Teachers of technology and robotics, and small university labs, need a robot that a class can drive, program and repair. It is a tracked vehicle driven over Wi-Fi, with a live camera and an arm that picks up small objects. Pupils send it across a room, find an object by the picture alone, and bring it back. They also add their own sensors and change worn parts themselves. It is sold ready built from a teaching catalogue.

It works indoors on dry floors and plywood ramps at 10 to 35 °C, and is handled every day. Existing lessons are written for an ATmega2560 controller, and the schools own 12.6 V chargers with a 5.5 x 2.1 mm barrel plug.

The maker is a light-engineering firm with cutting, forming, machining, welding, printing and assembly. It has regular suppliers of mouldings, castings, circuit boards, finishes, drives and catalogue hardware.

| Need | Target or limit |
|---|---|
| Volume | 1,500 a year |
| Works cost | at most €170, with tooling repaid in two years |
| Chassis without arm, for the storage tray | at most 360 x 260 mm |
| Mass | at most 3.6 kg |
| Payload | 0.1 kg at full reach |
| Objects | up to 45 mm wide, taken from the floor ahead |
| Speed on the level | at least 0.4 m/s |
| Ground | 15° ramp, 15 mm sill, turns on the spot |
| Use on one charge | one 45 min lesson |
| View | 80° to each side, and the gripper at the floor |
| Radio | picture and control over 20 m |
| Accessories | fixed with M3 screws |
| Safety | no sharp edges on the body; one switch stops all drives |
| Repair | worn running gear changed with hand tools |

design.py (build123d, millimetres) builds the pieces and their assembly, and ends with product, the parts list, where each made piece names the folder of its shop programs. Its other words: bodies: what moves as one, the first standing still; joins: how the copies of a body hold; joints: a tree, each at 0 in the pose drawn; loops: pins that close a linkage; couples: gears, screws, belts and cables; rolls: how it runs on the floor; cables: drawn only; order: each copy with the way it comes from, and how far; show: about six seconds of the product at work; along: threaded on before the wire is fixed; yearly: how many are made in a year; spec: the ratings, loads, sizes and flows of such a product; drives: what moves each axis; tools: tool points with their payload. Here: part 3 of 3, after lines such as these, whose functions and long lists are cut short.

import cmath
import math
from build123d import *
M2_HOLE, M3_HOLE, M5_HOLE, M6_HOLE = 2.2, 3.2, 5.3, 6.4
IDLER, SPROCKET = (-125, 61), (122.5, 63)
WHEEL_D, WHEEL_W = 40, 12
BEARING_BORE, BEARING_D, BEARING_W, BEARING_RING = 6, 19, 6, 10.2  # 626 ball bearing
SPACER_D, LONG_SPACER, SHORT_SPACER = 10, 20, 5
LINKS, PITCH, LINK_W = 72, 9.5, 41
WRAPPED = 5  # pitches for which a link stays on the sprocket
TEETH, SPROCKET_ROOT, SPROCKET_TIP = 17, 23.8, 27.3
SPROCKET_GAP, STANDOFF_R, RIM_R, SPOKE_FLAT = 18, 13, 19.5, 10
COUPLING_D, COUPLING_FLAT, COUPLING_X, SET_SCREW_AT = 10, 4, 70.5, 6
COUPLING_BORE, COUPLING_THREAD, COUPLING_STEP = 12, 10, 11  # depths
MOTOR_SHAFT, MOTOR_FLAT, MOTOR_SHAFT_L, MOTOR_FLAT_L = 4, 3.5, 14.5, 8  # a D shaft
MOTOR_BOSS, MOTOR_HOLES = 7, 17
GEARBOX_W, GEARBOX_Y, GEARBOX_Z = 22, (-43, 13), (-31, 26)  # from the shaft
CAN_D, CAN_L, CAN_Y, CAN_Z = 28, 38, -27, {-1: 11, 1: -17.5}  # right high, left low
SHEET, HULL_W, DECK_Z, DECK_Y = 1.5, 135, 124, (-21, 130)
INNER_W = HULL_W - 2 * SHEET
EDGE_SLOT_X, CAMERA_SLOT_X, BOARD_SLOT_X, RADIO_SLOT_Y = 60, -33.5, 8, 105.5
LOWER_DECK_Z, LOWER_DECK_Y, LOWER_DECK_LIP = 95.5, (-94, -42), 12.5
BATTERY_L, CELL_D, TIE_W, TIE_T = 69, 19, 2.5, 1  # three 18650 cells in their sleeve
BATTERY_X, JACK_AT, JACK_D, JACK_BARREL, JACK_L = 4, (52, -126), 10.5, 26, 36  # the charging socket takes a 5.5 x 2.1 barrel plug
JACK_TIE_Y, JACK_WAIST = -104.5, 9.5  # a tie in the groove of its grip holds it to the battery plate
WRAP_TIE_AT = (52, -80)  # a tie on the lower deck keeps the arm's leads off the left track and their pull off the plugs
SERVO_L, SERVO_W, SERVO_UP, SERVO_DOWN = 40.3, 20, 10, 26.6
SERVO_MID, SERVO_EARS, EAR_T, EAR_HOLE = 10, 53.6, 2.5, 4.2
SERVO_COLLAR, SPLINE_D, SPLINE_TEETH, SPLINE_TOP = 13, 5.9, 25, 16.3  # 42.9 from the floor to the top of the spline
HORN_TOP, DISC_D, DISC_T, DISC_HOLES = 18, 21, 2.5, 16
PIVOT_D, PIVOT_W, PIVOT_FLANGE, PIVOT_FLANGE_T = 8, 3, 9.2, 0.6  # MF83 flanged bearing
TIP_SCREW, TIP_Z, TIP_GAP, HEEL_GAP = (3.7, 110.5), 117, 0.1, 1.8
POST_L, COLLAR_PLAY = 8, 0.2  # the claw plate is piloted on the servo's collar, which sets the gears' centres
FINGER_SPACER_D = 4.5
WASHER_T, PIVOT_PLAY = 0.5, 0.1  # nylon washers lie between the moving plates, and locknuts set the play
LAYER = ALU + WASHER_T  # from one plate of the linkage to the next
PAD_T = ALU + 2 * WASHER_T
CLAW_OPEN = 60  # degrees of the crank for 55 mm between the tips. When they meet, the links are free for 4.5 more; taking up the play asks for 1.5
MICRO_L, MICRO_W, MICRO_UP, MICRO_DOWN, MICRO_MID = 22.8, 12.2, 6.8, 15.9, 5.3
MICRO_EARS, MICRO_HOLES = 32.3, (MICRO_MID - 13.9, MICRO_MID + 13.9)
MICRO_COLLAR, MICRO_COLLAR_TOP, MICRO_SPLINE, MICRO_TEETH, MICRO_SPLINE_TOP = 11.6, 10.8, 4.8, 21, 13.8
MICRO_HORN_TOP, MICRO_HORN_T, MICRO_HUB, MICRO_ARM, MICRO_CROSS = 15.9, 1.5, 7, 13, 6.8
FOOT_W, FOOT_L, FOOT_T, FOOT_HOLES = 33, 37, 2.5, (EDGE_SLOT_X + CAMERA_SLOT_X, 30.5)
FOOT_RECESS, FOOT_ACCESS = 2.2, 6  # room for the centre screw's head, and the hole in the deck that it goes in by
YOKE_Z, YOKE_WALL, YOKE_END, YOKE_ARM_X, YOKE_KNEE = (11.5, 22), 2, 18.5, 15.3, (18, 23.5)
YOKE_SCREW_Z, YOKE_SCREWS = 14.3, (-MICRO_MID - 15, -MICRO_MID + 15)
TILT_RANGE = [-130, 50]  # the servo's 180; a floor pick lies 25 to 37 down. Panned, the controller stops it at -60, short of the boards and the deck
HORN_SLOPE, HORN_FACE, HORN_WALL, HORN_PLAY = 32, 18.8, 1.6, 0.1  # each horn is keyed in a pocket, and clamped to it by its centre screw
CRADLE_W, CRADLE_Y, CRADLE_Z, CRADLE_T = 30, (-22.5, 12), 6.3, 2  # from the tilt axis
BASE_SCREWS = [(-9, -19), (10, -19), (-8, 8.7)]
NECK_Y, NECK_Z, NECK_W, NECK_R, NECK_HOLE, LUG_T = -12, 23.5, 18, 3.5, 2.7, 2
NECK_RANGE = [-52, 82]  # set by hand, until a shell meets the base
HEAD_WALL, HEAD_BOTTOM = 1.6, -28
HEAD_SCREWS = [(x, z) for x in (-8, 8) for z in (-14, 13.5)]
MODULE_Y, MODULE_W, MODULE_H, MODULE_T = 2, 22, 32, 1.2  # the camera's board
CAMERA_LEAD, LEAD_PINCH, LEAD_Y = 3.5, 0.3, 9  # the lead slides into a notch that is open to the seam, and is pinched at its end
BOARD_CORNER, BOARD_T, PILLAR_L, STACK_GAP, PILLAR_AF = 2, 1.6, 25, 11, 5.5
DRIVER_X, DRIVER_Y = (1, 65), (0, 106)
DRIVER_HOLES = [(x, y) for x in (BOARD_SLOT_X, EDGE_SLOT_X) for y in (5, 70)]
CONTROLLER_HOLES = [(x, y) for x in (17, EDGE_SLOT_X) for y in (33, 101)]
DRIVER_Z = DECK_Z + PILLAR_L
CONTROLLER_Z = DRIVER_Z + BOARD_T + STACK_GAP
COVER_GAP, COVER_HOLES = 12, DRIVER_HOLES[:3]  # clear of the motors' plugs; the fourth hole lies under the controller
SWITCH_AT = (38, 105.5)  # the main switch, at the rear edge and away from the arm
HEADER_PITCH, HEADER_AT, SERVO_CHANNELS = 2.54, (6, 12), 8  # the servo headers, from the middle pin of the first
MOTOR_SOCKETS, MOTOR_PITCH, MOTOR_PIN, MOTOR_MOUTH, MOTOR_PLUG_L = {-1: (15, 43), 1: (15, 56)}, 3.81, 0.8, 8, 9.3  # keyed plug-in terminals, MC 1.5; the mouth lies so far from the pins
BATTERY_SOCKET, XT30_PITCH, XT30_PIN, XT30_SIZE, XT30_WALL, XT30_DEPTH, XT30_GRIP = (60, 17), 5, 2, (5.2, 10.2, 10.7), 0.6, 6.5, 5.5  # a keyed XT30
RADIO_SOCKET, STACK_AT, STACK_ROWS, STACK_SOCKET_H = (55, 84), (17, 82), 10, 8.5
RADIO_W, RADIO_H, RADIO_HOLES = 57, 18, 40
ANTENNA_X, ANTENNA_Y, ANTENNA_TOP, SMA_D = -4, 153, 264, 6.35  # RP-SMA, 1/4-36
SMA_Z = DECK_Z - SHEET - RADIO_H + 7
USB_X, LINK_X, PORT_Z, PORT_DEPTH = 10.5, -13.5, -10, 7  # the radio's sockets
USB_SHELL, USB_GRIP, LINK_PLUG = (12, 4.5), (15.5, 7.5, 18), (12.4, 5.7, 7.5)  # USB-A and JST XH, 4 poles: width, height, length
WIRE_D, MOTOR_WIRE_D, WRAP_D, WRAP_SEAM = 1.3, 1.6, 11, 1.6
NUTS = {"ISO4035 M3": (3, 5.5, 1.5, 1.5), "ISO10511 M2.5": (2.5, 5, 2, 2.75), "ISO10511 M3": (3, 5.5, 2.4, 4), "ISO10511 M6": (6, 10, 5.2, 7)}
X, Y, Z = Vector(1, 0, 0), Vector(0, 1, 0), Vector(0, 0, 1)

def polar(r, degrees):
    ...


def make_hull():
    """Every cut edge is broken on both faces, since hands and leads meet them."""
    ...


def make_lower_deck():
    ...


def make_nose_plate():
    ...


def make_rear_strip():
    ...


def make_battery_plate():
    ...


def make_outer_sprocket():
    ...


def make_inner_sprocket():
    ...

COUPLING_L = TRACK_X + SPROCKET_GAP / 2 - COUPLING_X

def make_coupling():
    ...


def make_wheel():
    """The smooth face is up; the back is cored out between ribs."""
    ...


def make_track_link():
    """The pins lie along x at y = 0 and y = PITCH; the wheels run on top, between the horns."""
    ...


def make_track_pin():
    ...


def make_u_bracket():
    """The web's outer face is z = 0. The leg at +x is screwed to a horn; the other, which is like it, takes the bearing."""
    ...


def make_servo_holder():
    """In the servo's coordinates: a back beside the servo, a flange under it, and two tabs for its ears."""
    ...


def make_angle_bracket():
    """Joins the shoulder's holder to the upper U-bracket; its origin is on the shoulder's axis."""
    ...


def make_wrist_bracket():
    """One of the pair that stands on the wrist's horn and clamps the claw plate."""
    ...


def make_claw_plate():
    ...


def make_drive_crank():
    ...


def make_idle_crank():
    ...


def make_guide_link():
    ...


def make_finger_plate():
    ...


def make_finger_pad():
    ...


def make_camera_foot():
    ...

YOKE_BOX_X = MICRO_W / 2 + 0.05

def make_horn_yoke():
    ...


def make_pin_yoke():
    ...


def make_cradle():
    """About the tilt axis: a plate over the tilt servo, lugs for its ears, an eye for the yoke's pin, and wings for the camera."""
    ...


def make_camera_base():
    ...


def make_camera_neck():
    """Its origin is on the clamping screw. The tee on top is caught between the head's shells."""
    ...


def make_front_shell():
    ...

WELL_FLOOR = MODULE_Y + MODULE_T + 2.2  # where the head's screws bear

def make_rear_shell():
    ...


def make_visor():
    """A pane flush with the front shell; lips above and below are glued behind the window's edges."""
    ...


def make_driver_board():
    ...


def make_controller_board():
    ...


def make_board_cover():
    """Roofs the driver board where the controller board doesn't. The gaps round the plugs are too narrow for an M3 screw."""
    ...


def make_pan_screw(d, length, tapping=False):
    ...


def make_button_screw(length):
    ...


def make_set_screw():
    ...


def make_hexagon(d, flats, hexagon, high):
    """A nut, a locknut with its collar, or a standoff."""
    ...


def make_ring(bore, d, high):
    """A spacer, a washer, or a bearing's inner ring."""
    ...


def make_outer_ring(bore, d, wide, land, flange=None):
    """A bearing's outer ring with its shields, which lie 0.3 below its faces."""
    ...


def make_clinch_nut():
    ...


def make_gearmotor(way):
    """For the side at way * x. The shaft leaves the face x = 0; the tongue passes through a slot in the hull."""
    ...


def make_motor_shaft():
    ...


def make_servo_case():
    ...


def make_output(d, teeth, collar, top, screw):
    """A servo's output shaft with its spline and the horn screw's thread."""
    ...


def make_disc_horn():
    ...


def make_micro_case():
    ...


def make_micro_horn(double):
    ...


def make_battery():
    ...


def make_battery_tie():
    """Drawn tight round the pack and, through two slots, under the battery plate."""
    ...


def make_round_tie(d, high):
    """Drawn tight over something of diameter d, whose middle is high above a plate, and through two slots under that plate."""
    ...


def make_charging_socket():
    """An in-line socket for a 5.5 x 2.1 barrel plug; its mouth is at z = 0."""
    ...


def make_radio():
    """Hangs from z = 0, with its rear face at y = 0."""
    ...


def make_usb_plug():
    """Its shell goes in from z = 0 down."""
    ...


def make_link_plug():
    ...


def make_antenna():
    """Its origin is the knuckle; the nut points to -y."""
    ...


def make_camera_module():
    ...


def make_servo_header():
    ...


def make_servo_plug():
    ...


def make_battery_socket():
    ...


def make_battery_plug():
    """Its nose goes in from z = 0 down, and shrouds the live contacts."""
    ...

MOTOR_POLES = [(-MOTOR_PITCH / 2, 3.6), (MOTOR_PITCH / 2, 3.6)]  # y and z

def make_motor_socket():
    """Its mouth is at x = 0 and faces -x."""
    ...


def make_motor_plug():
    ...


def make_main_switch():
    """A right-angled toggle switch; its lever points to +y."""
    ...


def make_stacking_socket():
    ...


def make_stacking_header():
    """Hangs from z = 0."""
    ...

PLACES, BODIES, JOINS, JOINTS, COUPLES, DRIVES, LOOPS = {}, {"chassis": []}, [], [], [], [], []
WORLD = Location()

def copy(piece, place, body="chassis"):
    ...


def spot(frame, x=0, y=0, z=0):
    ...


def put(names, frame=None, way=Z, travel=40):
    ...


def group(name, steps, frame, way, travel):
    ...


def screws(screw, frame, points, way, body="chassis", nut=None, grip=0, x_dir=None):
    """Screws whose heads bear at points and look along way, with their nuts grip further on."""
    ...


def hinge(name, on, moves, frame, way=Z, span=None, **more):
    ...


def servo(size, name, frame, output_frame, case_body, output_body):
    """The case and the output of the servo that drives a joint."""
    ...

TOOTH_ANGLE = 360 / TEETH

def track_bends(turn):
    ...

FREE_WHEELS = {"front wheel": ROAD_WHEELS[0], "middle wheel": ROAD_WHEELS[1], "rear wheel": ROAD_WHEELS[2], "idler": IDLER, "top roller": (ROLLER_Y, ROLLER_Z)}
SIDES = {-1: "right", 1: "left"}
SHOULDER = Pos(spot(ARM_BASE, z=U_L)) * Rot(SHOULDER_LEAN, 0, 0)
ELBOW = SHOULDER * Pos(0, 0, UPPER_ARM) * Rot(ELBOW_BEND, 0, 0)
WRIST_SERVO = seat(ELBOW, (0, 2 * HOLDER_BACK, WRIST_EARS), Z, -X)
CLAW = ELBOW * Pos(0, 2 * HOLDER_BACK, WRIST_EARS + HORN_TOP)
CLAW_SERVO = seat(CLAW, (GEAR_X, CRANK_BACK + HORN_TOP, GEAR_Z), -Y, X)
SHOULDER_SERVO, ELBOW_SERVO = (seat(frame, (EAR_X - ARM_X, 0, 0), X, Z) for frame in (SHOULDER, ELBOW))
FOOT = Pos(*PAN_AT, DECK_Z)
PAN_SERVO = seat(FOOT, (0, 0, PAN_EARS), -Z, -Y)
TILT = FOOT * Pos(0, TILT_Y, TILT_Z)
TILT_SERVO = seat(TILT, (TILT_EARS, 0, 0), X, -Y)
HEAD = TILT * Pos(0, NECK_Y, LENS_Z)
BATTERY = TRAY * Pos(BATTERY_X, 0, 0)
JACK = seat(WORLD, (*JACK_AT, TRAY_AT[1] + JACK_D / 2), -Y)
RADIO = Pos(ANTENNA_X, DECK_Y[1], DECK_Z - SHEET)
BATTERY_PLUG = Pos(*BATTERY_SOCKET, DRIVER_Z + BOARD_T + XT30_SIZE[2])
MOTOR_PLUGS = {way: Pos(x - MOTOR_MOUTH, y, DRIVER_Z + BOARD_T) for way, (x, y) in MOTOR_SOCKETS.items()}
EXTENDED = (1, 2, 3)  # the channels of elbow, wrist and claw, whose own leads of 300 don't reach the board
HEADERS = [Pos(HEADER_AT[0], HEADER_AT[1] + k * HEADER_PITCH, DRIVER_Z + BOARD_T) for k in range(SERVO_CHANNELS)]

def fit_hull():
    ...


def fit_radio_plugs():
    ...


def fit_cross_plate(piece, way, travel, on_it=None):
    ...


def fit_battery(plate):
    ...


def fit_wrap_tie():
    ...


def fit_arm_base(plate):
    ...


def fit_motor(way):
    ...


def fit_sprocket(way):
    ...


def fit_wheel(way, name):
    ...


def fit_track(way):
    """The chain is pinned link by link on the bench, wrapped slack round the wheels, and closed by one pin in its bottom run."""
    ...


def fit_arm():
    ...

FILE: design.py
def fit_camera():
    neck, tilt_horn, pan_horn = TILT * Pos(0, NECK_Y, NECK_Z), TILT_SERVO * Rot(0, 0, HORN_SLOPE), PAN_SERVO * Rot(0, 0, 90)
    hinge("pan", "chassis", "yoke", FOOT, Z, [-90, 90])
    hinge("tilt", "yoke", "camera", TILT, X, TILT_RANGE)
    hinge("neck", "camera", "head", neck, X, NECK_RANGE, holds_by=["Camera neck-1", "Camera base-1"])  # the screw draws both lugs onto the neck
    shell, visor = copy("Front shell", HEAD, "head"), copy("Visor", HEAD, "head")
    JOINS.append([visor, shell, "glue"])
    head = [put(shell), put(visor, HEAD, Y, 25), put(copy("Camera module", HEAD, "head"), HEAD, Y, 25), put(copy("Camera neck", neck, "head"), HEAD, Y, 10),
            put(copy("Rear shell", HEAD, "head"), HEAD, Y, 15), *screws("Tapping screw 2.2x8", HEAD, [(x, WELL_FLOOR, z) for x, z in HEAD_SCREWS], Y, "head")]
    cradle = [put(copy("Cradle", TILT, "camera")), put(copy("Camera base", TILT, "camera"), TILT, Z, 15),
              *screws("Tapping screw 2.2x6.5", TILT, [(x, y, CRADLE_Z) for x, y in BASE_SCREWS], -Z, "camera"),
              put(servo("Micro servo", "tilt", TILT_SERVO, tilt_horn, "camera", "yoke"), TILT, -Z, 20),
              *screws("Tapping screw 2.2x8", TILT_SERVO, [(u, 0, EAR_T) for u in MICRO_HOLES], Z, "camera"), put(copy("Tilt horn", tilt_horn, "yoke"), FOOT, X, 10),
              *group("head", head, HEAD, Z, 15), *screws("Screw M2.5x25", neck, [(-NECK_W / 2 - LUG_T, 0, 0)], -X, "camera", "Locknut M2.5", NECK_W + 2 * LUG_T)]
    mount = [put(copy("Pin yoke", FOOT, "yoke")), put(servo("Micro servo", "pan", PAN_SERVO, pan_horn, "yoke", "chassis"), FOOT, X, 20), *group("cradle", cradle, FOOT, X, 20),
             put(copy("Horn yoke", FOOT, "yoke"), FOOT, X, 20), *screws("Tapping screw 2.2x13", FOOT, [(YOKE_BOX_X + YOKE_WALL, y, YOKE_SCREW_Z) for y in YOKE_SCREWS], X, "yoke"),
             *screws("Screw M2x8", tilt_horn, [(0, 0, MICRO_HORN_TOP + HORN_WALL)], Z, "yoke"),
             put(copy("Pan horn", pan_horn), FOOT, -Z, 15)]
    feet = [(i * FOOT_HOLES[0] / 2, j * FOOT_HOLES[1] / 2, FOOT_T) for i in (-1, 1) for j in (-1, 1)]
    return [put(copy("Camera foot", FOOT), FOOT, Z, 15), *screws("Screw M3x10", FOOT, feet, Z, nut="Locknut M3", grip=FOOT_T + SHEET, x_dir=Y),
            *group("camera mount", mount, FOOT, Z, 20), *screws("Screw M2x8", FOOT, [(0, 0, FOOT_RECESS)], -Z)]


def fit_boards():
    board, top = copy("Driver board", Pos(0, 0, DRIVER_Z)), DRIVER_Z + BOARD_T
    header = copy("Servo header", HEADERS[0] * Pos(0, (SERVO_CHANNELS - 1) * HEADER_PITCH / 2, 0))
    plugs = [copy("Servo extension" if k in EXTENDED else "Servo plug", HEADERS[k] * Pos(0, 0, 2.5)) for k in range(SERVO_CHANNELS)]  # those on channels 5 and 6 are blanks
    JOINS.extend([[header, board, "solder"]] + [[plug, header, "press"] for plug in plugs])  # the plugs hold by their contacts' springs
    controller = copy("Controller board", Pos(0, 0, CONTROLLER_Z))
    socket, pins = copy("Stacking socket", Pos(*STACK_AT, top)), copy("Stacking header", Pos(*STACK_AT, CONTROLLER_Z))
    JOINS.extend([[socket, board, "solder"], [pins, controller, "solder"]])
    inlets = [copy("Motor socket", place) for place in MOTOR_PLUGS.values()] + [copy("Battery socket", Pos(*BATTERY_SOCKET, top)), copy("Main switch", Pos(*SWITCH_AT, top))]
    motors, battery = [copy("Motor plug", place) for place in MOTOR_PLUGS.values()], copy("Battery plug", BATTERY_PLUG)
    JOINS.extend([[inlet, board, "solder"] for inlet in inlets] + [[plug, inlet, "press"] for plug, inlet in zip([*motors, battery], inlets)])
    driver = [put(board), put([socket, header, *inlets], WORLD, Z, 10)]
    return [*group("driver", driver, WORLD, Z, 20), *screws("Screw M3x8", WORLD, [(*DRIVER_HOLES[3], top)], Z),
            put([copy("Cover spacer", Pos(x, y, top)) for x, y in COVER_HOLES], WORLD, Z, 10), put(copy("Board cover", Pos(0, 0, top + COVER_GAP)), WORLD, Z, 20),
            *screws("Screw M3x20", WORLD, [(x, y, top + COVER_GAP + BOARD_T) for x, y in COVER_HOLES], Z),
            put([copy("Board spacer", Pos(x, y, top)) for x, y in CONTROLLER_HOLES], WORLD, Z, 10), *group("controller", [put(controller), put(pins, WORLD, -Z, 10)], WORLD, Z, 20),
            *screws("Screw M3x20", WORLD, [(x, y, CONTROLLER_Z + BOARD_T) for x, y in CONTROLLER_HOLES], Z, nut="Locknut M3", grip=STACK_GAP + 2 * BOARD_T),
            *(put(plug, WORLD, Z, 16) for plug in plugs), put(motors, WORLD, -X, 10), put(copy("Antenna", Pos(ANTENNA_X, ANTENNA_Y, SMA_Z)), WORLD, Y, 12),
            fit_wrap_tie(), put(battery, WORLD, Z, 10)]


ORDER = [*fit_hull(), *fit_camera(), fit_radio_plugs(), *fit_cross_plate("Rear strip", Z, 30), *fit_motor(-1), *fit_motor(1), *fit_cross_plate("Nose plate", Z, 40, fit_arm_base),
         *fit_cross_plate("Lower deck", Y + Z * 0.6, 20), *fit_wheel(-1, "idler"), *fit_wheel(1, "idler"), *fit_cross_plate("Battery plate", -Z, 70, fit_battery)]
for track_side in SIDES:
    road = [step for wheel_name in ("front wheel", "middle wheel", "rear wheel") for step in fit_wheel(track_side, wheel_name)]
    ORDER += [*fit_sprocket(track_side), *road, *fit_track(track_side), *fit_wheel(track_side, "top roller")]
ORDER += [*fit_arm(), *fit_boards()]


def driving(start, end, seconds, steps=16, **meanwhile):
    rest, show = track_bends(0), []
    for k in range(1, steps + 1):
        turn = start + (end - start) * k / steps
        move = {joint: a + (b - a) * k / steps for joint, (a, b) in meanwhile.items()}
        bends = [turn] + [now - drawn for now, drawn in zip(track_bends(turn), rest)]
        for side in SIDES.values():
            move |= {f"{side} track": turn} | {f"{side} link {n + 1}": bent for n, bent in enumerate(bends)}
            move |= {f"{side} {wheel}": turn * TEETH * PITCH / (math.pi * WHEEL_D) for wheel in FREE_WHEELS}
        show.append({"move": {joint: round(value, 3) for joint, value in move.items()}, "seconds": seconds / steps, "steady": True})
    return show


# Cables. A route is a list of (body, point).

def on(body, frame, *points):
    return [(body, Vector(spot(frame, *point))) for point in points]


def loose(*points):
    return on("chassis", WORLD, *points)


def cable(d, finish, route):
    runs = [(b - a).normalized() for (_, a), (_, b) in zip(route, route[1:])]
    ways = [(a + b).normalized() for a, b in zip(runs[:1] + runs, runs + runs[-1:])]
    return {"d": d, "finish": finish, "through": [[body, [round(v, 2) for v in point], [round(v, 3) for v in way]] for (body, point), way in zip(route, ways)]}


def flat_lead(route, colours, plug=None):
    """Ground, 6 V and signal, side by side."""
    wires = []
    for k, colour in zip((-1, 0, 1), colours):
        start = on("chassis", plug, (k * HEADER_PITCH, 0, 16.5), (k * HEADER_PITCH, 0, 20)) if plug else []
        wires.append(cable(WIRE_D, f"{colour} plastic", start + [(body, point + Vector(0.7, 0.5, 0.5) * k * WIRE_D) for body, point in route]))
    return wires


def wrap_turns(route):
    """The wrap, with a seam at each point of its route."""
    through = cable(WRAP_D, "", route)["through"]
    end = lambda body, point, way, side: [body, [round(p + side * w * WRAP_SEAM / 2, 2) for p, w in zip(point, way)], way]
    return [{"d": WRAP_D, "finish": "#14161e plastic", "through": [end(*a, 1), end(*b, -1)]} for a, b in zip(through, through[1:])]


def grommet(body, frame, *before):
    """The end of a standard servo's lead."""
    return on(body, frame, *before, *[(SERVO_MID - SERVO_L / 2 - out, 0, 6 - SERVO_DOWN) for out in (6, 2.5)])


def micro_grommet(body, frame, *before):
    """The end of a micro servo's lead; before: points as (out from the case, toward its ears)."""
    return on(body, frame, *[(MICRO_MID - MICRO_L / 2 - out, 0, 3.5 - MICRO_DOWN + up) for out, up in (*before, (0, 0))])


# The wrap is tied to the lower deck, 16 inside the track. It crosses shoulder and elbow beside their axes, where they ask for little length, and ends on the forearm
WRAP_TIED = (*WRAP_TIE_AT, LOWER_DECK_Z + WRAP_D / 2)
WRAP = [*loose((62, -12, 137), (55, -42, 116), (52, -64, 103), WRAP_TIED, (57, -98, 102.5), (66.5, -116, 102), (69, -136, 106)),
        *on("upper arm", SHOULDER, (35.5, -1, 5), (36.5, 1, 28), (37, 4, 50), (35, 4, 72)),
        *on("forearm", ELBOW, (29, 18, 5), (21, 43, 3), (7, 57, 13), (-3, 62, 33), (-15, 68, 58))]
WRAP_OUT = {"shoulder": 4, "elbow": 10, "wrist": 12, "claw": len(WRAP)}  # how far each lead runs in the spiral wrap
WRAP_JOINED = {"elbow": 2, "wrist": 3, "claw": 9}  # where an extension's keyed socket takes the servo's own plug, out of sight in the wrap
CLAW_LOOP = on("claw", CLAW, (-15, 43, 22), (-3, 50, 17), (11, 51, 14), (16, 46, 22), (5, 43, 27), (-7, 39, 29))  # 85 of free lead; the wrist's ends ask for 68
LEAD_ENDS = {"shoulder": [*loose((49, -103, 101), (48, -126, 92), (45, -143, 89), (32, -151, 90)), *grommet("upper arm", SHOULDER_SERVO, (-26, 0, -17))],
             "elbow": [*on("upper arm", SHOULDER, (28, 19, 56), (12, 19, 56), (2, 8, 56), (-10, 6, 58), (-16, 15, 65), (-15, 21, 75)), *grommet("forearm", ELBOW_SERVO)],
             "wrist": grommet("forearm", WRIST_SERVO, (-27, 4, -21), (-22, 0, -21)), "claw": CLAW_LOOP + grommet("claw", CLAW_SERVO)}
BROWN, BLACK = ("#5a2a14", "#e0301c", "#f08a1c"), ("black", "#e0301c", "#f0e8d8")  # a servo's own lead, and an extension
WIRE_Z = DRIVER_Z + BOARD_T + 3  # the mouth of the radio's socket

CABLES = wrap_turns(WRAP)
for channel, (joint, out) in enumerate(WRAP_OUT.items()):
    fan = loose((13, 10 + 2 * channel, 175 + channel), (30, 3 + 2 * channel, 171 + channel), (49 + 2 * channel, -4, 161), (58 + 2 * channel, -6, 146))
    inside = [(body, point + Y * (channel - 1.5)) for body, point in WRAP[:out]]
    if channel in EXTENDED:
        joined = WRAP_JOINED[joint]
        CABLES += flat_lead(fan + inside[:joined], BLACK, HEADERS[channel]) + flat_lead(inside[joined - 1:] + LEAD_ENDS[joint], BROWN)
    else:
        CABLES += flat_lead(fan + inside + LEAD_ENDS[joint], BROWN, HEADERS[channel])
CABLES += flat_lead([*loose((0, 28, 178), (-7, 31, 170), (-9, 44, 152), (-16, 72, 139), (-36, 88, 139)), *micro_grommet("yoke", PAN_SERVO, (22, 11), (9, 7), (3, 2))], BROWN, HEADERS[6])
CABLES += flat_lead([*loose((-2, 32, 176), (-8, 33, 163), (0, 33, 143), (28, 46, 133), (48, 58, 128), (38, 66, 132), (14, 62, 141), (-10, 72, 149), (-36, 104, 158)),
                     *micro_grommet("camera", TILT_SERVO, (8, 0))], BROWN, HEADERS[7])
CABLES.append(cable(CAMERA_LEAD, "black rubber", [*on("head", HEAD, (0, MODULE_Y + MODULE_T + 4, -6.5), (0, 13, -13), (0, LEAD_Y + 1, -21), (0, LEAD_Y, HEAD_BOTTOM), (0, 14, -37), (0, 27, -40)),
                                                  *loose((-38, 110, 174), (-22, 92, 153), (-8, 56, 137), (0, 40, 123)),
                                                  *loose((-3, 35, 105), (-4, 25, 92), (0, 11, 94), (6, 8, 106), (10, 20, 112)),  # slack for pan and tilt
                                                  *on("chassis", RADIO, *[(USB_X, -RADIO_W - USB_GRIP[2] - out, PORT_Z) for out in (4, 0)])]))

CABLES.append(cable(3, "black rubber", [*on("chassis", RADIO, *[(LINK_X, -RADIO_W - out, PORT_Z) for out in (1.5, 14)]),
                                        *loose((-6, 32, 105), (20, 26, 101), (42, 30, 110), (47, 34, 124), (64, 46, 132), (88, 64, 136), (99, 78, 146)),
                                        *loose(*[(DRIVER_X[1] + out, RADIO_SOCKET[1], WIRE_Z) for out in (22, -1)])]))
for pole, colour in ((-1, "#c02018"), (1, "black")):
    CABLES.append(cable(2.2, f"{colour} plastic", [*on("chassis", BATTERY, *[(BATTERY_L / 2 + out, 6 + 1.2 * pole, CELL_D / 2) for out in (0, 6)]),
                                                   *loose(*[(x + 1.2 * pole, y, z) for x, y, z in ((52, -52, 66), (50, -10, 92), (45, 16, 112), (46, 19, 125), (60, 20, 134))]),
                                                   *on("chassis", BATTERY_PLUG, *[(x, pole * XT30_PITCH / 2, XT30_GRIP + z) for x, z in ((12, -20), (14, 1), (7, 9), (0, 3), (0, 0))])]))
    for track_side, plug_place in MOTOR_PLUGS.items():
        tag = Pos(track_side * (INNER_W / 2 - GEARBOX_W - CAN_L - 3.5), SPROCKET[0] + CAN_Y, SPROCKET[1] + CAN_Z[track_side] + 10 * pole)
        spread, (wire_y, wire_z) = 1.5 * pole + 3 * track_side, MOTOR_POLES[pole > 0]
        CABLES.append(cable(MOTOR_WIRE_D, "#18a048 plastic", [*on("chassis", tag, (0, 0, 0), (-3 * track_side, -5, 0), (-2 * track_side, -22, 3)),
                                                              *loose((14 + spread, 40, 92), (12 + pole, 42 + spread, 112), (9, 44 + spread, 125)),
                                                              *on("chassis", plug_place, *[(-MOTOR_PLUG_L - out, wire_y, wire_z - drop) for out, drop in ((4, 11), (3.5, 1), (-1, 0))])]))
CABLES.append(cable(3, "black rubber", [*on("chassis", JACK, (0, 0, -JACK_L), (0, 0, -JACK_L - 3)), *on("chassis", BATTERY, *[(BATTERY_L / 2 + out, 1, CELL_D / 2 + 3) for out in (5, 0)])]))


def placed(piece, shape):
    return [place * shape for place in PLACES[piece]]


if __name__ == "__main__":
    assembly = Compound(children=[
        *placed("Hull", make_hull()),  # Hull
        *placed("Lower deck", make_lower_deck()),  # Lower deck
        *placed("Nose plate", make_nose_plate()),  # Nose plate
        *placed("Battery plate", make_battery_plate()),  # Battery plate
        *placed("Rear strip", make_rear_strip()),  # Rear strip
        *placed("Outer sprocket", make_outer_sprocket()),  # Outer sprocket
        *placed("Inner sprocket", make_inner_sprocket()),  # Inner sprocket
        *placed("Coupling", make_coupling()),  # Coupling
        *placed("Wheel", make_wheel()),  # Wheel
        *placed("Track link", make_track_link()),  # Track link
        *placed("Track pin", make_track_pin()),  # Track pin
        *placed("U-bracket", make_u_bracket()),  # U-bracket
        *placed("Servo holder", make_servo_holder()),  # Servo holder
        *placed("Angle bracket", make_angle_bracket()),  # Angle bracket
        *placed("Wrist bracket", make_wrist_bracket()),  # Wrist bracket
        *placed("Claw plate", make_claw_plate()),  # Claw plate
        *placed("Drive crank", make_drive_crank()),  # Drive crank
        *placed("Idle crank", make_idle_crank()),  # Idle crank
        *placed("Guide link", make_guide_link()),  # Guide link
        *placed("Finger plate", make_finger_plate()),  # Finger plate
        *placed("Finger pad", make_finger_pad()),  # Finger pad
        *placed("Camera foot", make_camera_foot()),  # Camera foot
        *placed("Horn yoke", make_horn_yoke()),  # Horn yoke
        *placed("Pin yoke", make_pin_yoke()),  # Pin yoke
        *placed("Cradle", make_cradle()),  # Cradle
        *placed("Camera base", make_camera_base()),  # Camera base
        *placed("Camera neck", make_camera_neck()),  # Camera neck
        *placed("Front shell", make_front_shell()),  # Front shell
        *placed("Rear shell", make_rear_shell()),  # Rear shell
        *placed("Visor", make_visor()),  # Visor
        *placed("Driver board", make_driver_board()),  # Driver board
        *placed("Controller board", make_controller_board()),  # Controller board
        *placed("Board cover", make_board_cover()),  # Board cover
        *placed("Right gearmotor", make_gearmotor(-1)),  # Right gearmotor
        *placed("Left gearmotor", make_gearmotor(1)),  # Left gearmotor
        *placed("Right motor shaft", make_motor_shaft()),  # Right motor shaft
        *placed("Left motor shaft", make_motor_shaft()),  # Left motor shaft
        *placed("Servo case", make_servo_case()),  # Servo case
        *placed("Servo output", make_output(SPLINE_D, SPLINE_TEETH, SERVO_UP + 2, SPLINE_TOP, 3)),  # Servo output
        *placed("Shoulder servo case", make_servo_case()),  # Shoulder servo case
        *placed("Shoulder servo output", make_output(SPLINE_D, SPLINE_TEETH, SERVO_UP + 2, SPLINE_TOP, 3)),  # Shoulder servo output
        *placed("Disc horn", make_disc_horn()),  # Disc horn
        *placed("Micro servo case", make_micro_case()),  # Micro servo case
        *placed("Micro servo output", make_output(MICRO_SPLINE, MICRO_TEETH, MICRO_COLLAR_TOP, MICRO_SPLINE_TOP, 2)),  # Micro servo output
        *placed("Pan horn", make_micro_horn(True)),  # Pan horn
        *placed("Tilt horn", make_micro_horn(False)),  # Tilt horn
        *placed("Wheel bearing outer", make_outer_ring(BEARING_RING + 0.1, BEARING_D, BEARING_W, 1.6)),  # Wheel bearing outer
        *placed("Wheel bearing inner", make_ring(BEARING_BORE, BEARING_RING, BEARING_W)),  # Wheel bearing inner
        *placed("Pivot bearing outer", make_outer_ring(4.5, PIVOT_D, PIVOT_W, 0.6, (PIVOT_FLANGE, PIVOT_FLANGE_T))),  # Pivot bearing outer
        *placed("Pivot bearing inner", make_ring(3, 4.4, PIVOT_W)),  # Pivot bearing inner
        *placed("Battery", make_battery()),  # Battery
        *placed("Battery tie", make_battery_tie()),  # Battery tie
        *placed("Socket tie", make_round_tie(JACK_WAIST, JACK_D / 2)),  # Socket tie
        *placed("Wrap tie", make_round_tie(WRAP_D, WRAP_D / 2)),  # Wrap tie
        *placed("Charging socket", make_charging_socket()),  # Charging socket
        *placed("Radio", make_radio()),  # Radio
        *placed("Antenna", make_antenna()),  # Antenna
        *placed("Camera module", make_camera_module()),  # Camera module
        *placed("USB plug", make_usb_plug()),  # USB plug
        *placed("Link plug", make_link_plug()),  # Link plug
        *placed("Stacking socket", make_stacking_socket()),  # Stacking socket
        *placed("Stacking header", make_stacking_header()),  # Stacking header
        *placed("Servo header", make_servo_header()),  # Servo header
        *placed("Servo plug", make_servo_plug()),  # Servo plug
        *placed("Servo extension", make_servo_plug()),  # Servo extension
        *placed("Battery socket", make_battery_socket()),  # Battery socket
        *placed("Battery plug", make_battery_plug()),  # Battery plug
        *placed("Motor socket", make_motor_socket()),  # Motor socket
        *placed("Motor plug", make_motor_plug()),  # Motor plug
        *placed("Main switch", make_main_switch()),  # Main switch
        *placed("Long spacer", make_ring(M6_HOLE - 0.2, SPACER_D, LONG_SPACER)),  # Long spacer
        *placed("Short spacer", make_ring(M6_HOLE - 0.2, SPACER_D, SHORT_SPACER)),  # Short spacer
        *placed("Claw post", make_ring(3, 5.5, POST_L)),  # Claw post
        *placed("Finger spacer", make_ring(M3_HOLE, FINGER_SPACER_D, PAD_T)),  # Finger spacer
        *placed("Crank spacer", make_ring(M3_HOLE, 6, 2 * LAYER)),  # Crank spacer
        *placed("Washer M3", make_ring(M3_HOLE, 7, WASHER_T)),  # Washer M3
        *placed("Standoff", make_hexagon(3, 4.7, SPROCKET_GAP, SPROCKET_GAP)),  # Standoff
        *placed("Pillar", make_hexagon(3, PILLAR_AF, PILLAR_L, PILLAR_L)),  # Pillar
        *placed("Board spacer", make_ring(M3_HOLE, 6, STACK_GAP)),  # Board spacer
        *placed("Cover spacer", make_ring(M3_HOLE, 6, COVER_GAP)),  # Cover spacer
        *placed("Clinch nut M3", make_clinch_nut()),  # Clinch nut M3
        *placed("Set screw M3x4", make_set_screw()),  # Set screw M3x4
        *placed("Axle bolt M6x40", make_pan_screw(6, 40)),  # Axle bolt M6x40
        *placed("Button screw M3x10", make_button_screw(10)),  # Button screw M3x10
        *placed("Button screw M3x6", make_button_screw(6)),  # Button screw M3x6
        *placed("Locknut M2.5", make_hexagon(*NUTS["ISO10511 M2.5"])),  # Locknut M2.5
        *placed("Locknut M3", make_hexagon(*NUTS["ISO10511 M3"])),  # Locknut M3
        *placed("Locknut M6", make_hexagon(*NUTS["ISO10511 M6"])),  # Locknut M6
        *placed("Nut M3", make_hexagon(*NUTS["ISO4035 M3"])),  # Nut M3
        *placed("Screw M2.5x25", make_pan_screw(2.5, 25)),  # Screw M2.5x25
        *placed("Screw M2x5", make_pan_screw(2, 5)),  # Screw M2x5
        *placed("Screw M2x8", make_pan_screw(2, 8)),  # Screw M2x8
        *placed("Screw M3x10", make_pan_screw(3, 10)),  # Screw M3x10
        *placed("Screw M3x12", make_pan_screw(3, 12)),  # Screw M3x12
        *placed("Screw M3x14", make_pan_screw(3, 14)),  # Screw M3x14
        *placed("Screw M3x20", make_pan_screw(3, 20)),  # Screw M3x20
        *placed("Screw M3x6", make_pan_screw(3, 6)),  # Screw M3x6
        *placed("Screw M3x8", make_pan_screw(3, 8)),  # Screw M3x8
        *placed("Screw M5x8", make_pan_screw(5, 8)),  # Screw M5x8
        *placed("Tapping screw 2.2x13", make_pan_screw(2.2, 13, tapping=True)),  # Tapping screw 2.2x13
        *placed("Tapping screw 2.2x6.5", make_pan_screw(2.2, 6.5, tapping=True)),  # Tapping screw 2.2x6.5
        *placed("Tapping screw 2.2x8", make_pan_screw(2.2, 8, tapping=True)),  # Tapping screw 2.2x8
    ])


def made(material, finish, *names, **more):
    return {name: {"folder": name.lower().replace(" ", "_").replace("-", "_"), "material": material, "finish": finish, **more} for name in names}


def bought(name, material, finish, grams, *threads, **more):
    return {"bought": name, "material": material, "finish": finish, "grams": grams, **({"threads": list(threads)} if threads else {}), **more}


def thread(d, start, end, male=False, pitch=None):
    return {"male": male, "d": d, "pitch": pitch or {2: 0.4, 3: 0.5, 5: 0.8}[d], "from": list(start), "to": list(end)}


def gearmotor(way):
    name = f"gear motor 380, 12 V, 34:1 spur gearbox, 200 rpm, 0.49 N m, 1.5 A, stall 5.5 A, {SIDES[way]} hand"
    holes = [thread(3, (0, 0, z), (-way * 6, 0, z)) for z in (-MOTOR_HOLES / 2, MOTOR_HOLES / 2)]
    return {f"{SIDES[way].title()} gearmotor": bought(name, "steel", "black paint", 165, *holes), f"{SIDES[way].title()} motor shaft": bought(name, "steel", "steel", 2)}


STANDARDS = {"Screw": "ISO7045", "Axle bolt": "ISO7045", "Button screw": "ISO7380", "Tapping screw": "TAPPING", "Set screw": "ISO4026",
             "Nut": "ISO4035", "Locknut": "ISO10511", "Clinch nut": "CLINCH"}
SERVO, MICRO = "servo MG996R, 55 g, metal gears, 6 V, 1 N m, stall 2.5 A", "micro servo SG90, 9 g, 4.8 to 6 V, 0.15 N m, stall 0.7 A"
STRONG = "digital servo 25 kg cm, standard case, 60 g, steel gears, 180 deg, 6 V, 2.2 N m, stall 2.5 A"  # the level arm with its payload asks 0.65 N m
PIVOT = "flanged ball bearing MF83ZZ, 3 x 8 x 3"
SMA_LEVEL = SMA_Z - DECK_Z + SHEET

product = {
    "name": "Tracked Wi-Fi video robot with a four-servo arm",
    "yearly": 1500,
    "pieces": {
        **made("stainless steel 304", "stainless steel", "Hull", "Lower deck", "Nose plate", "Battery plate", "Rear strip", "Outer sprocket", "Inner sprocket"),
        **made("aluminium 6061-T6", "aluminium", "Coupling", threads=[thread(5, (0, 0, COUPLING_L), (0, 0, COUPLING_L - COUPLING_THREAD)),
                                                                     thread(3, (COUPLING_D / 2, 0, SET_SCREW_AT), (MOTOR_SHAFT / 2, 0, SET_SCREW_AT))]),
        **made("acetal (POM)", "#26262c plastic", "Track link", "Wheel"),
        **made("stainless steel 304", "stainless steel", "Track pin"),
        **made("aluminium 5052-H32", "#1f1f27 anodised", "U-bracket", "Servo holder", "Angle bracket", "Wrist bracket", "Claw plate", "Drive crank", "Idle crank",
               "Guide link", "Finger plate", "Finger pad"),
        **made("PA6", "black plastic", "Camera foot", "Horn yoke", "Pin yoke", "Cradle"),
        **made("ABS", "#2c2c34 plastic", "Camera base", "Camera neck", "Front shell", "Rear shell"),
        **made("PC", "#8fa4ff plastic", "Visor"),
        **made("FR4", "white plastic", "Driver board", "Board cover"),
        **made("FR4", "black plastic", "Controller board"),
        **gearmotor(-1), **gearmotor(1),
        "Servo case": bought(SERVO, "pa6, glass-filled", "#26262e plastic", 53.8),
        "Servo output": bought(SERVO, "brass", "brass", 1.2, thread(3, (0, 0, SPLINE_TOP), (0, 0, SPLINE_TOP - 6))),
        "Shoulder servo case": bought(STRONG, "pa6, glass-filled", "#26262e plastic", 58.8),
        "Shoulder servo output": bought(STRONG, "steel", "steel", 1.2, thread(3, (0, 0, SPLINE_TOP), (0, 0, SPLINE_TOP - 6))),
        "Disc horn": bought("servo disc horn, 25 teeth, 4 x M2", "aluminium", "#1f1f27 anodised", 2.4,
                            *[thread(2, (*polar(DISC_HOLES / 2, 90 * k), HORN_TOP), (*polar(DISC_HOLES / 2, 90 * k), HORN_TOP - DISC_T)) for k in range(4)]),
        "Micro servo case": bought(MICRO, "pa6, glass-filled", "black plastic", 8.3),
        "Micro servo output": bought(MICRO, "pom", "white plastic", 0.7, thread(2, (0, 0, MICRO_SPLINE_TOP), (0, 0, MICRO_SPLINE_TOP - 6))),
        "Pan horn": bought("micro servo horn, 21 teeth, double arm", "pom", "black plastic", 0.3),
        "Tilt horn": bought("micro servo horn, 21 teeth, single arm", "pom", "black plastic", 0.3),
        "Wheel bearing outer": {"bought": "BEARING 626"},
        "Wheel bearing inner": {"bought": "BEARING 626"},
        "Pivot bearing outer": bought(PIVOT, "bearing steel", "steel", 0.5),
        "Pivot bearing inner": bought(PIVOT, "bearing steel", "steel", 0.2),
        "Battery": bought("lithium-ion battery pack 3S 18650, 11.1 V, 2200 mAh, 8 A, with protection board and thermistor", "cells in pvc sleeve", "#1c48d8 plastic", 160),
        "Battery tie": bought("cable tie 2.5 x 250, nylon, 80 N", "pa66", "black plastic", 0.6, flexible=True),
        **{name: bought("cable tie 2.5 x 100, nylon, 80 N", "pa66", "black plastic", 0.3, flexible=True) for name in ("Socket tie", "Wrap tie")},
        "Charging socket": bought("in-line DC barrel socket 5.5 x 2.1, 12.6 V 2 A, on the battery's lead", "pvc", "black plastic", 6),
        "Radio": bought("Wi-Fi video module 802.11 b/g/n, 5 V 2.5 W, with USB host, serial port and RP-SMA socket", "abs", "black plastic", 45,
                        thread(SMA_D, (0, 8, SMA_LEVEL), (0, 0, SMA_LEVEL), True, 0.706),
                        *[thread(3, (x, RADIO_SLOT_Y - DECK_Y[1], 0), (x, RADIO_SLOT_Y - DECK_Y[1], -6)) for x in (-RADIO_HOLES / 2, RADIO_HOLES / 2)]),
        "Antenna": bought("antenna 2.4 GHz 5 dBi, RP-SMA, with swivel nut and knuckle", "tpe", "#2a2a32 plastic", 20,
                          thread(SMA_D, (0, DECK_Y[1] + 2 - ANTENNA_Y, 0), (0, DECK_Y[1] + 8 - ANTENNA_Y, 0), pitch=0.706)),
        "Camera module": bought("USB camera module 1280 x 720, 5 V 0.8 W, M12 lens, with two blue LED lamps", "fr4", "#101014 plastic", 9),
        "USB plug": bought("USB-A plug, moulded on the camera's lead", "pvc", "black plastic", 4),
        "Link plug": bought("JST XH plug, 4 poles, 3 A", "pa66", "white plastic", 0.4),
        "Stacking socket": bought("pin socket 2 x 10, 2.54 mm, 3 A", "bronze in pbt", "black plastic", 1.5),
        "Stacking header": bought("pin header 2 x 10, 2.54 mm, 3 A", "brass in pbt", "black plastic", 1.2),
        "Servo header": bought("pin header 3 x 8, 2.54 mm, 3 A", "brass in pbt", "#d8b020 plastic", 1.5),
        "Servo plug": bought("servo plug, 3 poles, 2.54 mm, 3 A", "pbt", "black plastic", 0.4),
        "Servo extension": bought("servo extension lead, 300 mm, 3 x 0.34 mm2, with plug and keyed socket, 3 A", "pbt", "black plastic", 0.4),
        "Battery socket": bought("XT30UPB-M board connector, 2 poles, keyed, 15 A", "brass in pa66", "#e0b818 plastic", 1),
        "Battery plug": bought("XT30U-F plug, 2 poles, keyed, 15 A, on the battery's lead", "brass in pa66", "#e0b818 plastic", 1),
        "Motor socket": bought("terminal header MC 1.5, 2 poles, 3.81 mm, keyed, 8 A", "brass in pbt", "#38a860 plastic", 0.7),
        "Motor plug": bought("terminal plug MC 1.5, 2 poles, 3.81 mm, keyed, 8 A", "brass in pa66", "#38a860 plastic", 1.6),
        "Long spacer": bought("round spacer M6 x 20, bore 6.2, outside 10, nylon", "pa66", "#e4e0da plastic", 1.1),
        "Short spacer": bought("round spacer M6 x 5, bore 6.2, outside 10, nylon", "pa66", "#e4e0da plastic", 0.3),
        "Claw post": bought("round standoff M3 x 8, female-female, outside 5.5, aluminium", "aluminium", "aluminium", 0.3, thread(3, (0, 0, 0), (0, 0, POST_L))),
        "Finger spacer": bought("round spacer M3 x 3, bore 3.2, outside 4.5, nylon", "pa66", "black plastic", 0.03),
        "Crank spacer": bought("round spacer M3 x 5, bore 3.2, outside 6, nylon", "pa66", "black plastic", 0.1),
        "Washer M3": {"bought": "NYLON M3", "finish": "black plastic"},
        "Standoff": bought("hexagon standoff M3 x 18, female-female, 4.7 across flats, brass", "brass", "brass", 2, thread(3, (0, 0, 0), (0, 0, SPROCKET_GAP))),
        "Pillar": bought("hexagon standoff M3 x 25, female-female, 5.5 across flats, nylon", "pa66", "white plastic", 0.6, thread(3, (0, 0, 0), (0, 0, PILLAR_L))),
        "Board spacer": bought("round spacer M3 x 11, bore 3.2, outside 6, nylon", "pa66", "white plastic", 0.3),
        "Cover spacer": bought("round spacer M3 x 12, bore 3.2, outside 6, nylon", "pa66", "white plastic", 0.3),
        "Main switch": bought("toggle switch, 1 pole, right-angled, for board mounting, 1 A", "brass in pbt", "black plastic", 3),
        **{name: {"bought": f"{STANDARDS[kind]} {size}", "finish": "stainless steel"} for name in PLACES for kind, _, size in [name.rpartition(" ")] if kind in STANDARDS},
    },
    "bodies": BODIES,
    "joins": JOINS,
    "joints": JOINTS,
    "loops": LOOPS,
    "couples": COUPLES,
    "drives": DRIVES,
    "tools": [{"on": "Claw plate-1", "at": spot(CLAW, 0, 0, TIP_SCREW[1]), "payload_kg": 0.1}],
    # Rails
    #   11.1 V, 8 A: the pack, with its charging socket -> red and black leads of 1 mm2 -> XT30 plug -> J1, 8 A fuse F1, Q2 against reversed poles, main switch SW1 working Q1, shunt.
    #                all six servos stalled and the radio take 7.4 A, and both tracks at their limit and the radio 5 A.
    #   6 V, 8 A:    step-down converter U2 -> servo header J6, channels 1 and 2. Shoulder and elbow stalled take 5 A.
    #   6 V, 8 A:    step-down converter U6 -> J6, channels 3 to 8. Wrist, claw, pan and tilt stalled take 6.4 A.
    #   5 V, 3 A:    step-down converter U3 -> the controller by the stacking header J5, the radio by J4, and from the radio the camera and its lamps.
    #                With the switch off, the controller alone runs from its USB port.
    # Drives and sensors
    #   Right and left gearmotor, 1.5 A: H-bridges U1 and Q4 to Q11, which U4 chops at 2.3 A from the pack each, so that a stalled motor gets 3.4 A, or 1.18 N m, in place of 5.5 A
    #                -> resettable fuses F2 and F3 of 1.5 A, which open on a jam -> J2 and J3 -> keyed plugs -> green pairs of 0.5 mm2 through the deck.
    #   Shoulder servo, 0.9 A, stall 2.5 A: J6 channel 1 -> its own three-wire lead in the spiral wrap.
    #   Elbow, wrist and claw servo, 0.9 A, stall 2.5 A: J6 channels 2 to 4 -> extension leads -> their own leads, in the spiral wrap.
    #   Pan and tilt servo, 0.25 A, stall 0.7 A: J6 channels 7 and 8 -> three-wire leads across the deck.
    #   Each servo holds its own driver and potentiometer; there are no brakes, encoders or fans.
    #   Camera: USB lead through the deck to the radio. Radio: four-core lead to J4, with 5 V and the controller's serial line.
    #   Pack voltage and current: divider R3, R4 and amplifier U5 -> two analogue inputs of the controller.
    "cables": CABLES,
    # The sprockets stand clear of the floor and drive it through the tracks, each side by its own motor
    "rolls": {"along": [0, -1, 0], "wheels": [["right track", "Outer sprocket-1"], ["left track", "Outer sprocket-2"]], "driven_by": "right track"},
    "order": ORDER,
    "show": [*driving(0, WRAPPED * TOOTH_ANGLE, 1, 20, pan=(0, -40)),
             {"move": {"shoulder": 65, "elbow": 35, "claw": CLAW_OPEN, "pan": 15, "tilt": 32}, "seconds": 1.4}, {"move": {"claw": 20}, "seconds": 0.5},
             {"move": {"shoulder": -10, "elbow": -20, "wrist": 80, "tilt": -30}, "seconds": 1.4},
             {"move": {"shoulder": 0, "elbow": 0, "wrist": 0, "claw": 0, "pan": 0, "tilt": 0}, "seconds": 1}],
    "spec": {"grams": 3200, "volts": 11.1, "size": [230, None, None]},
}
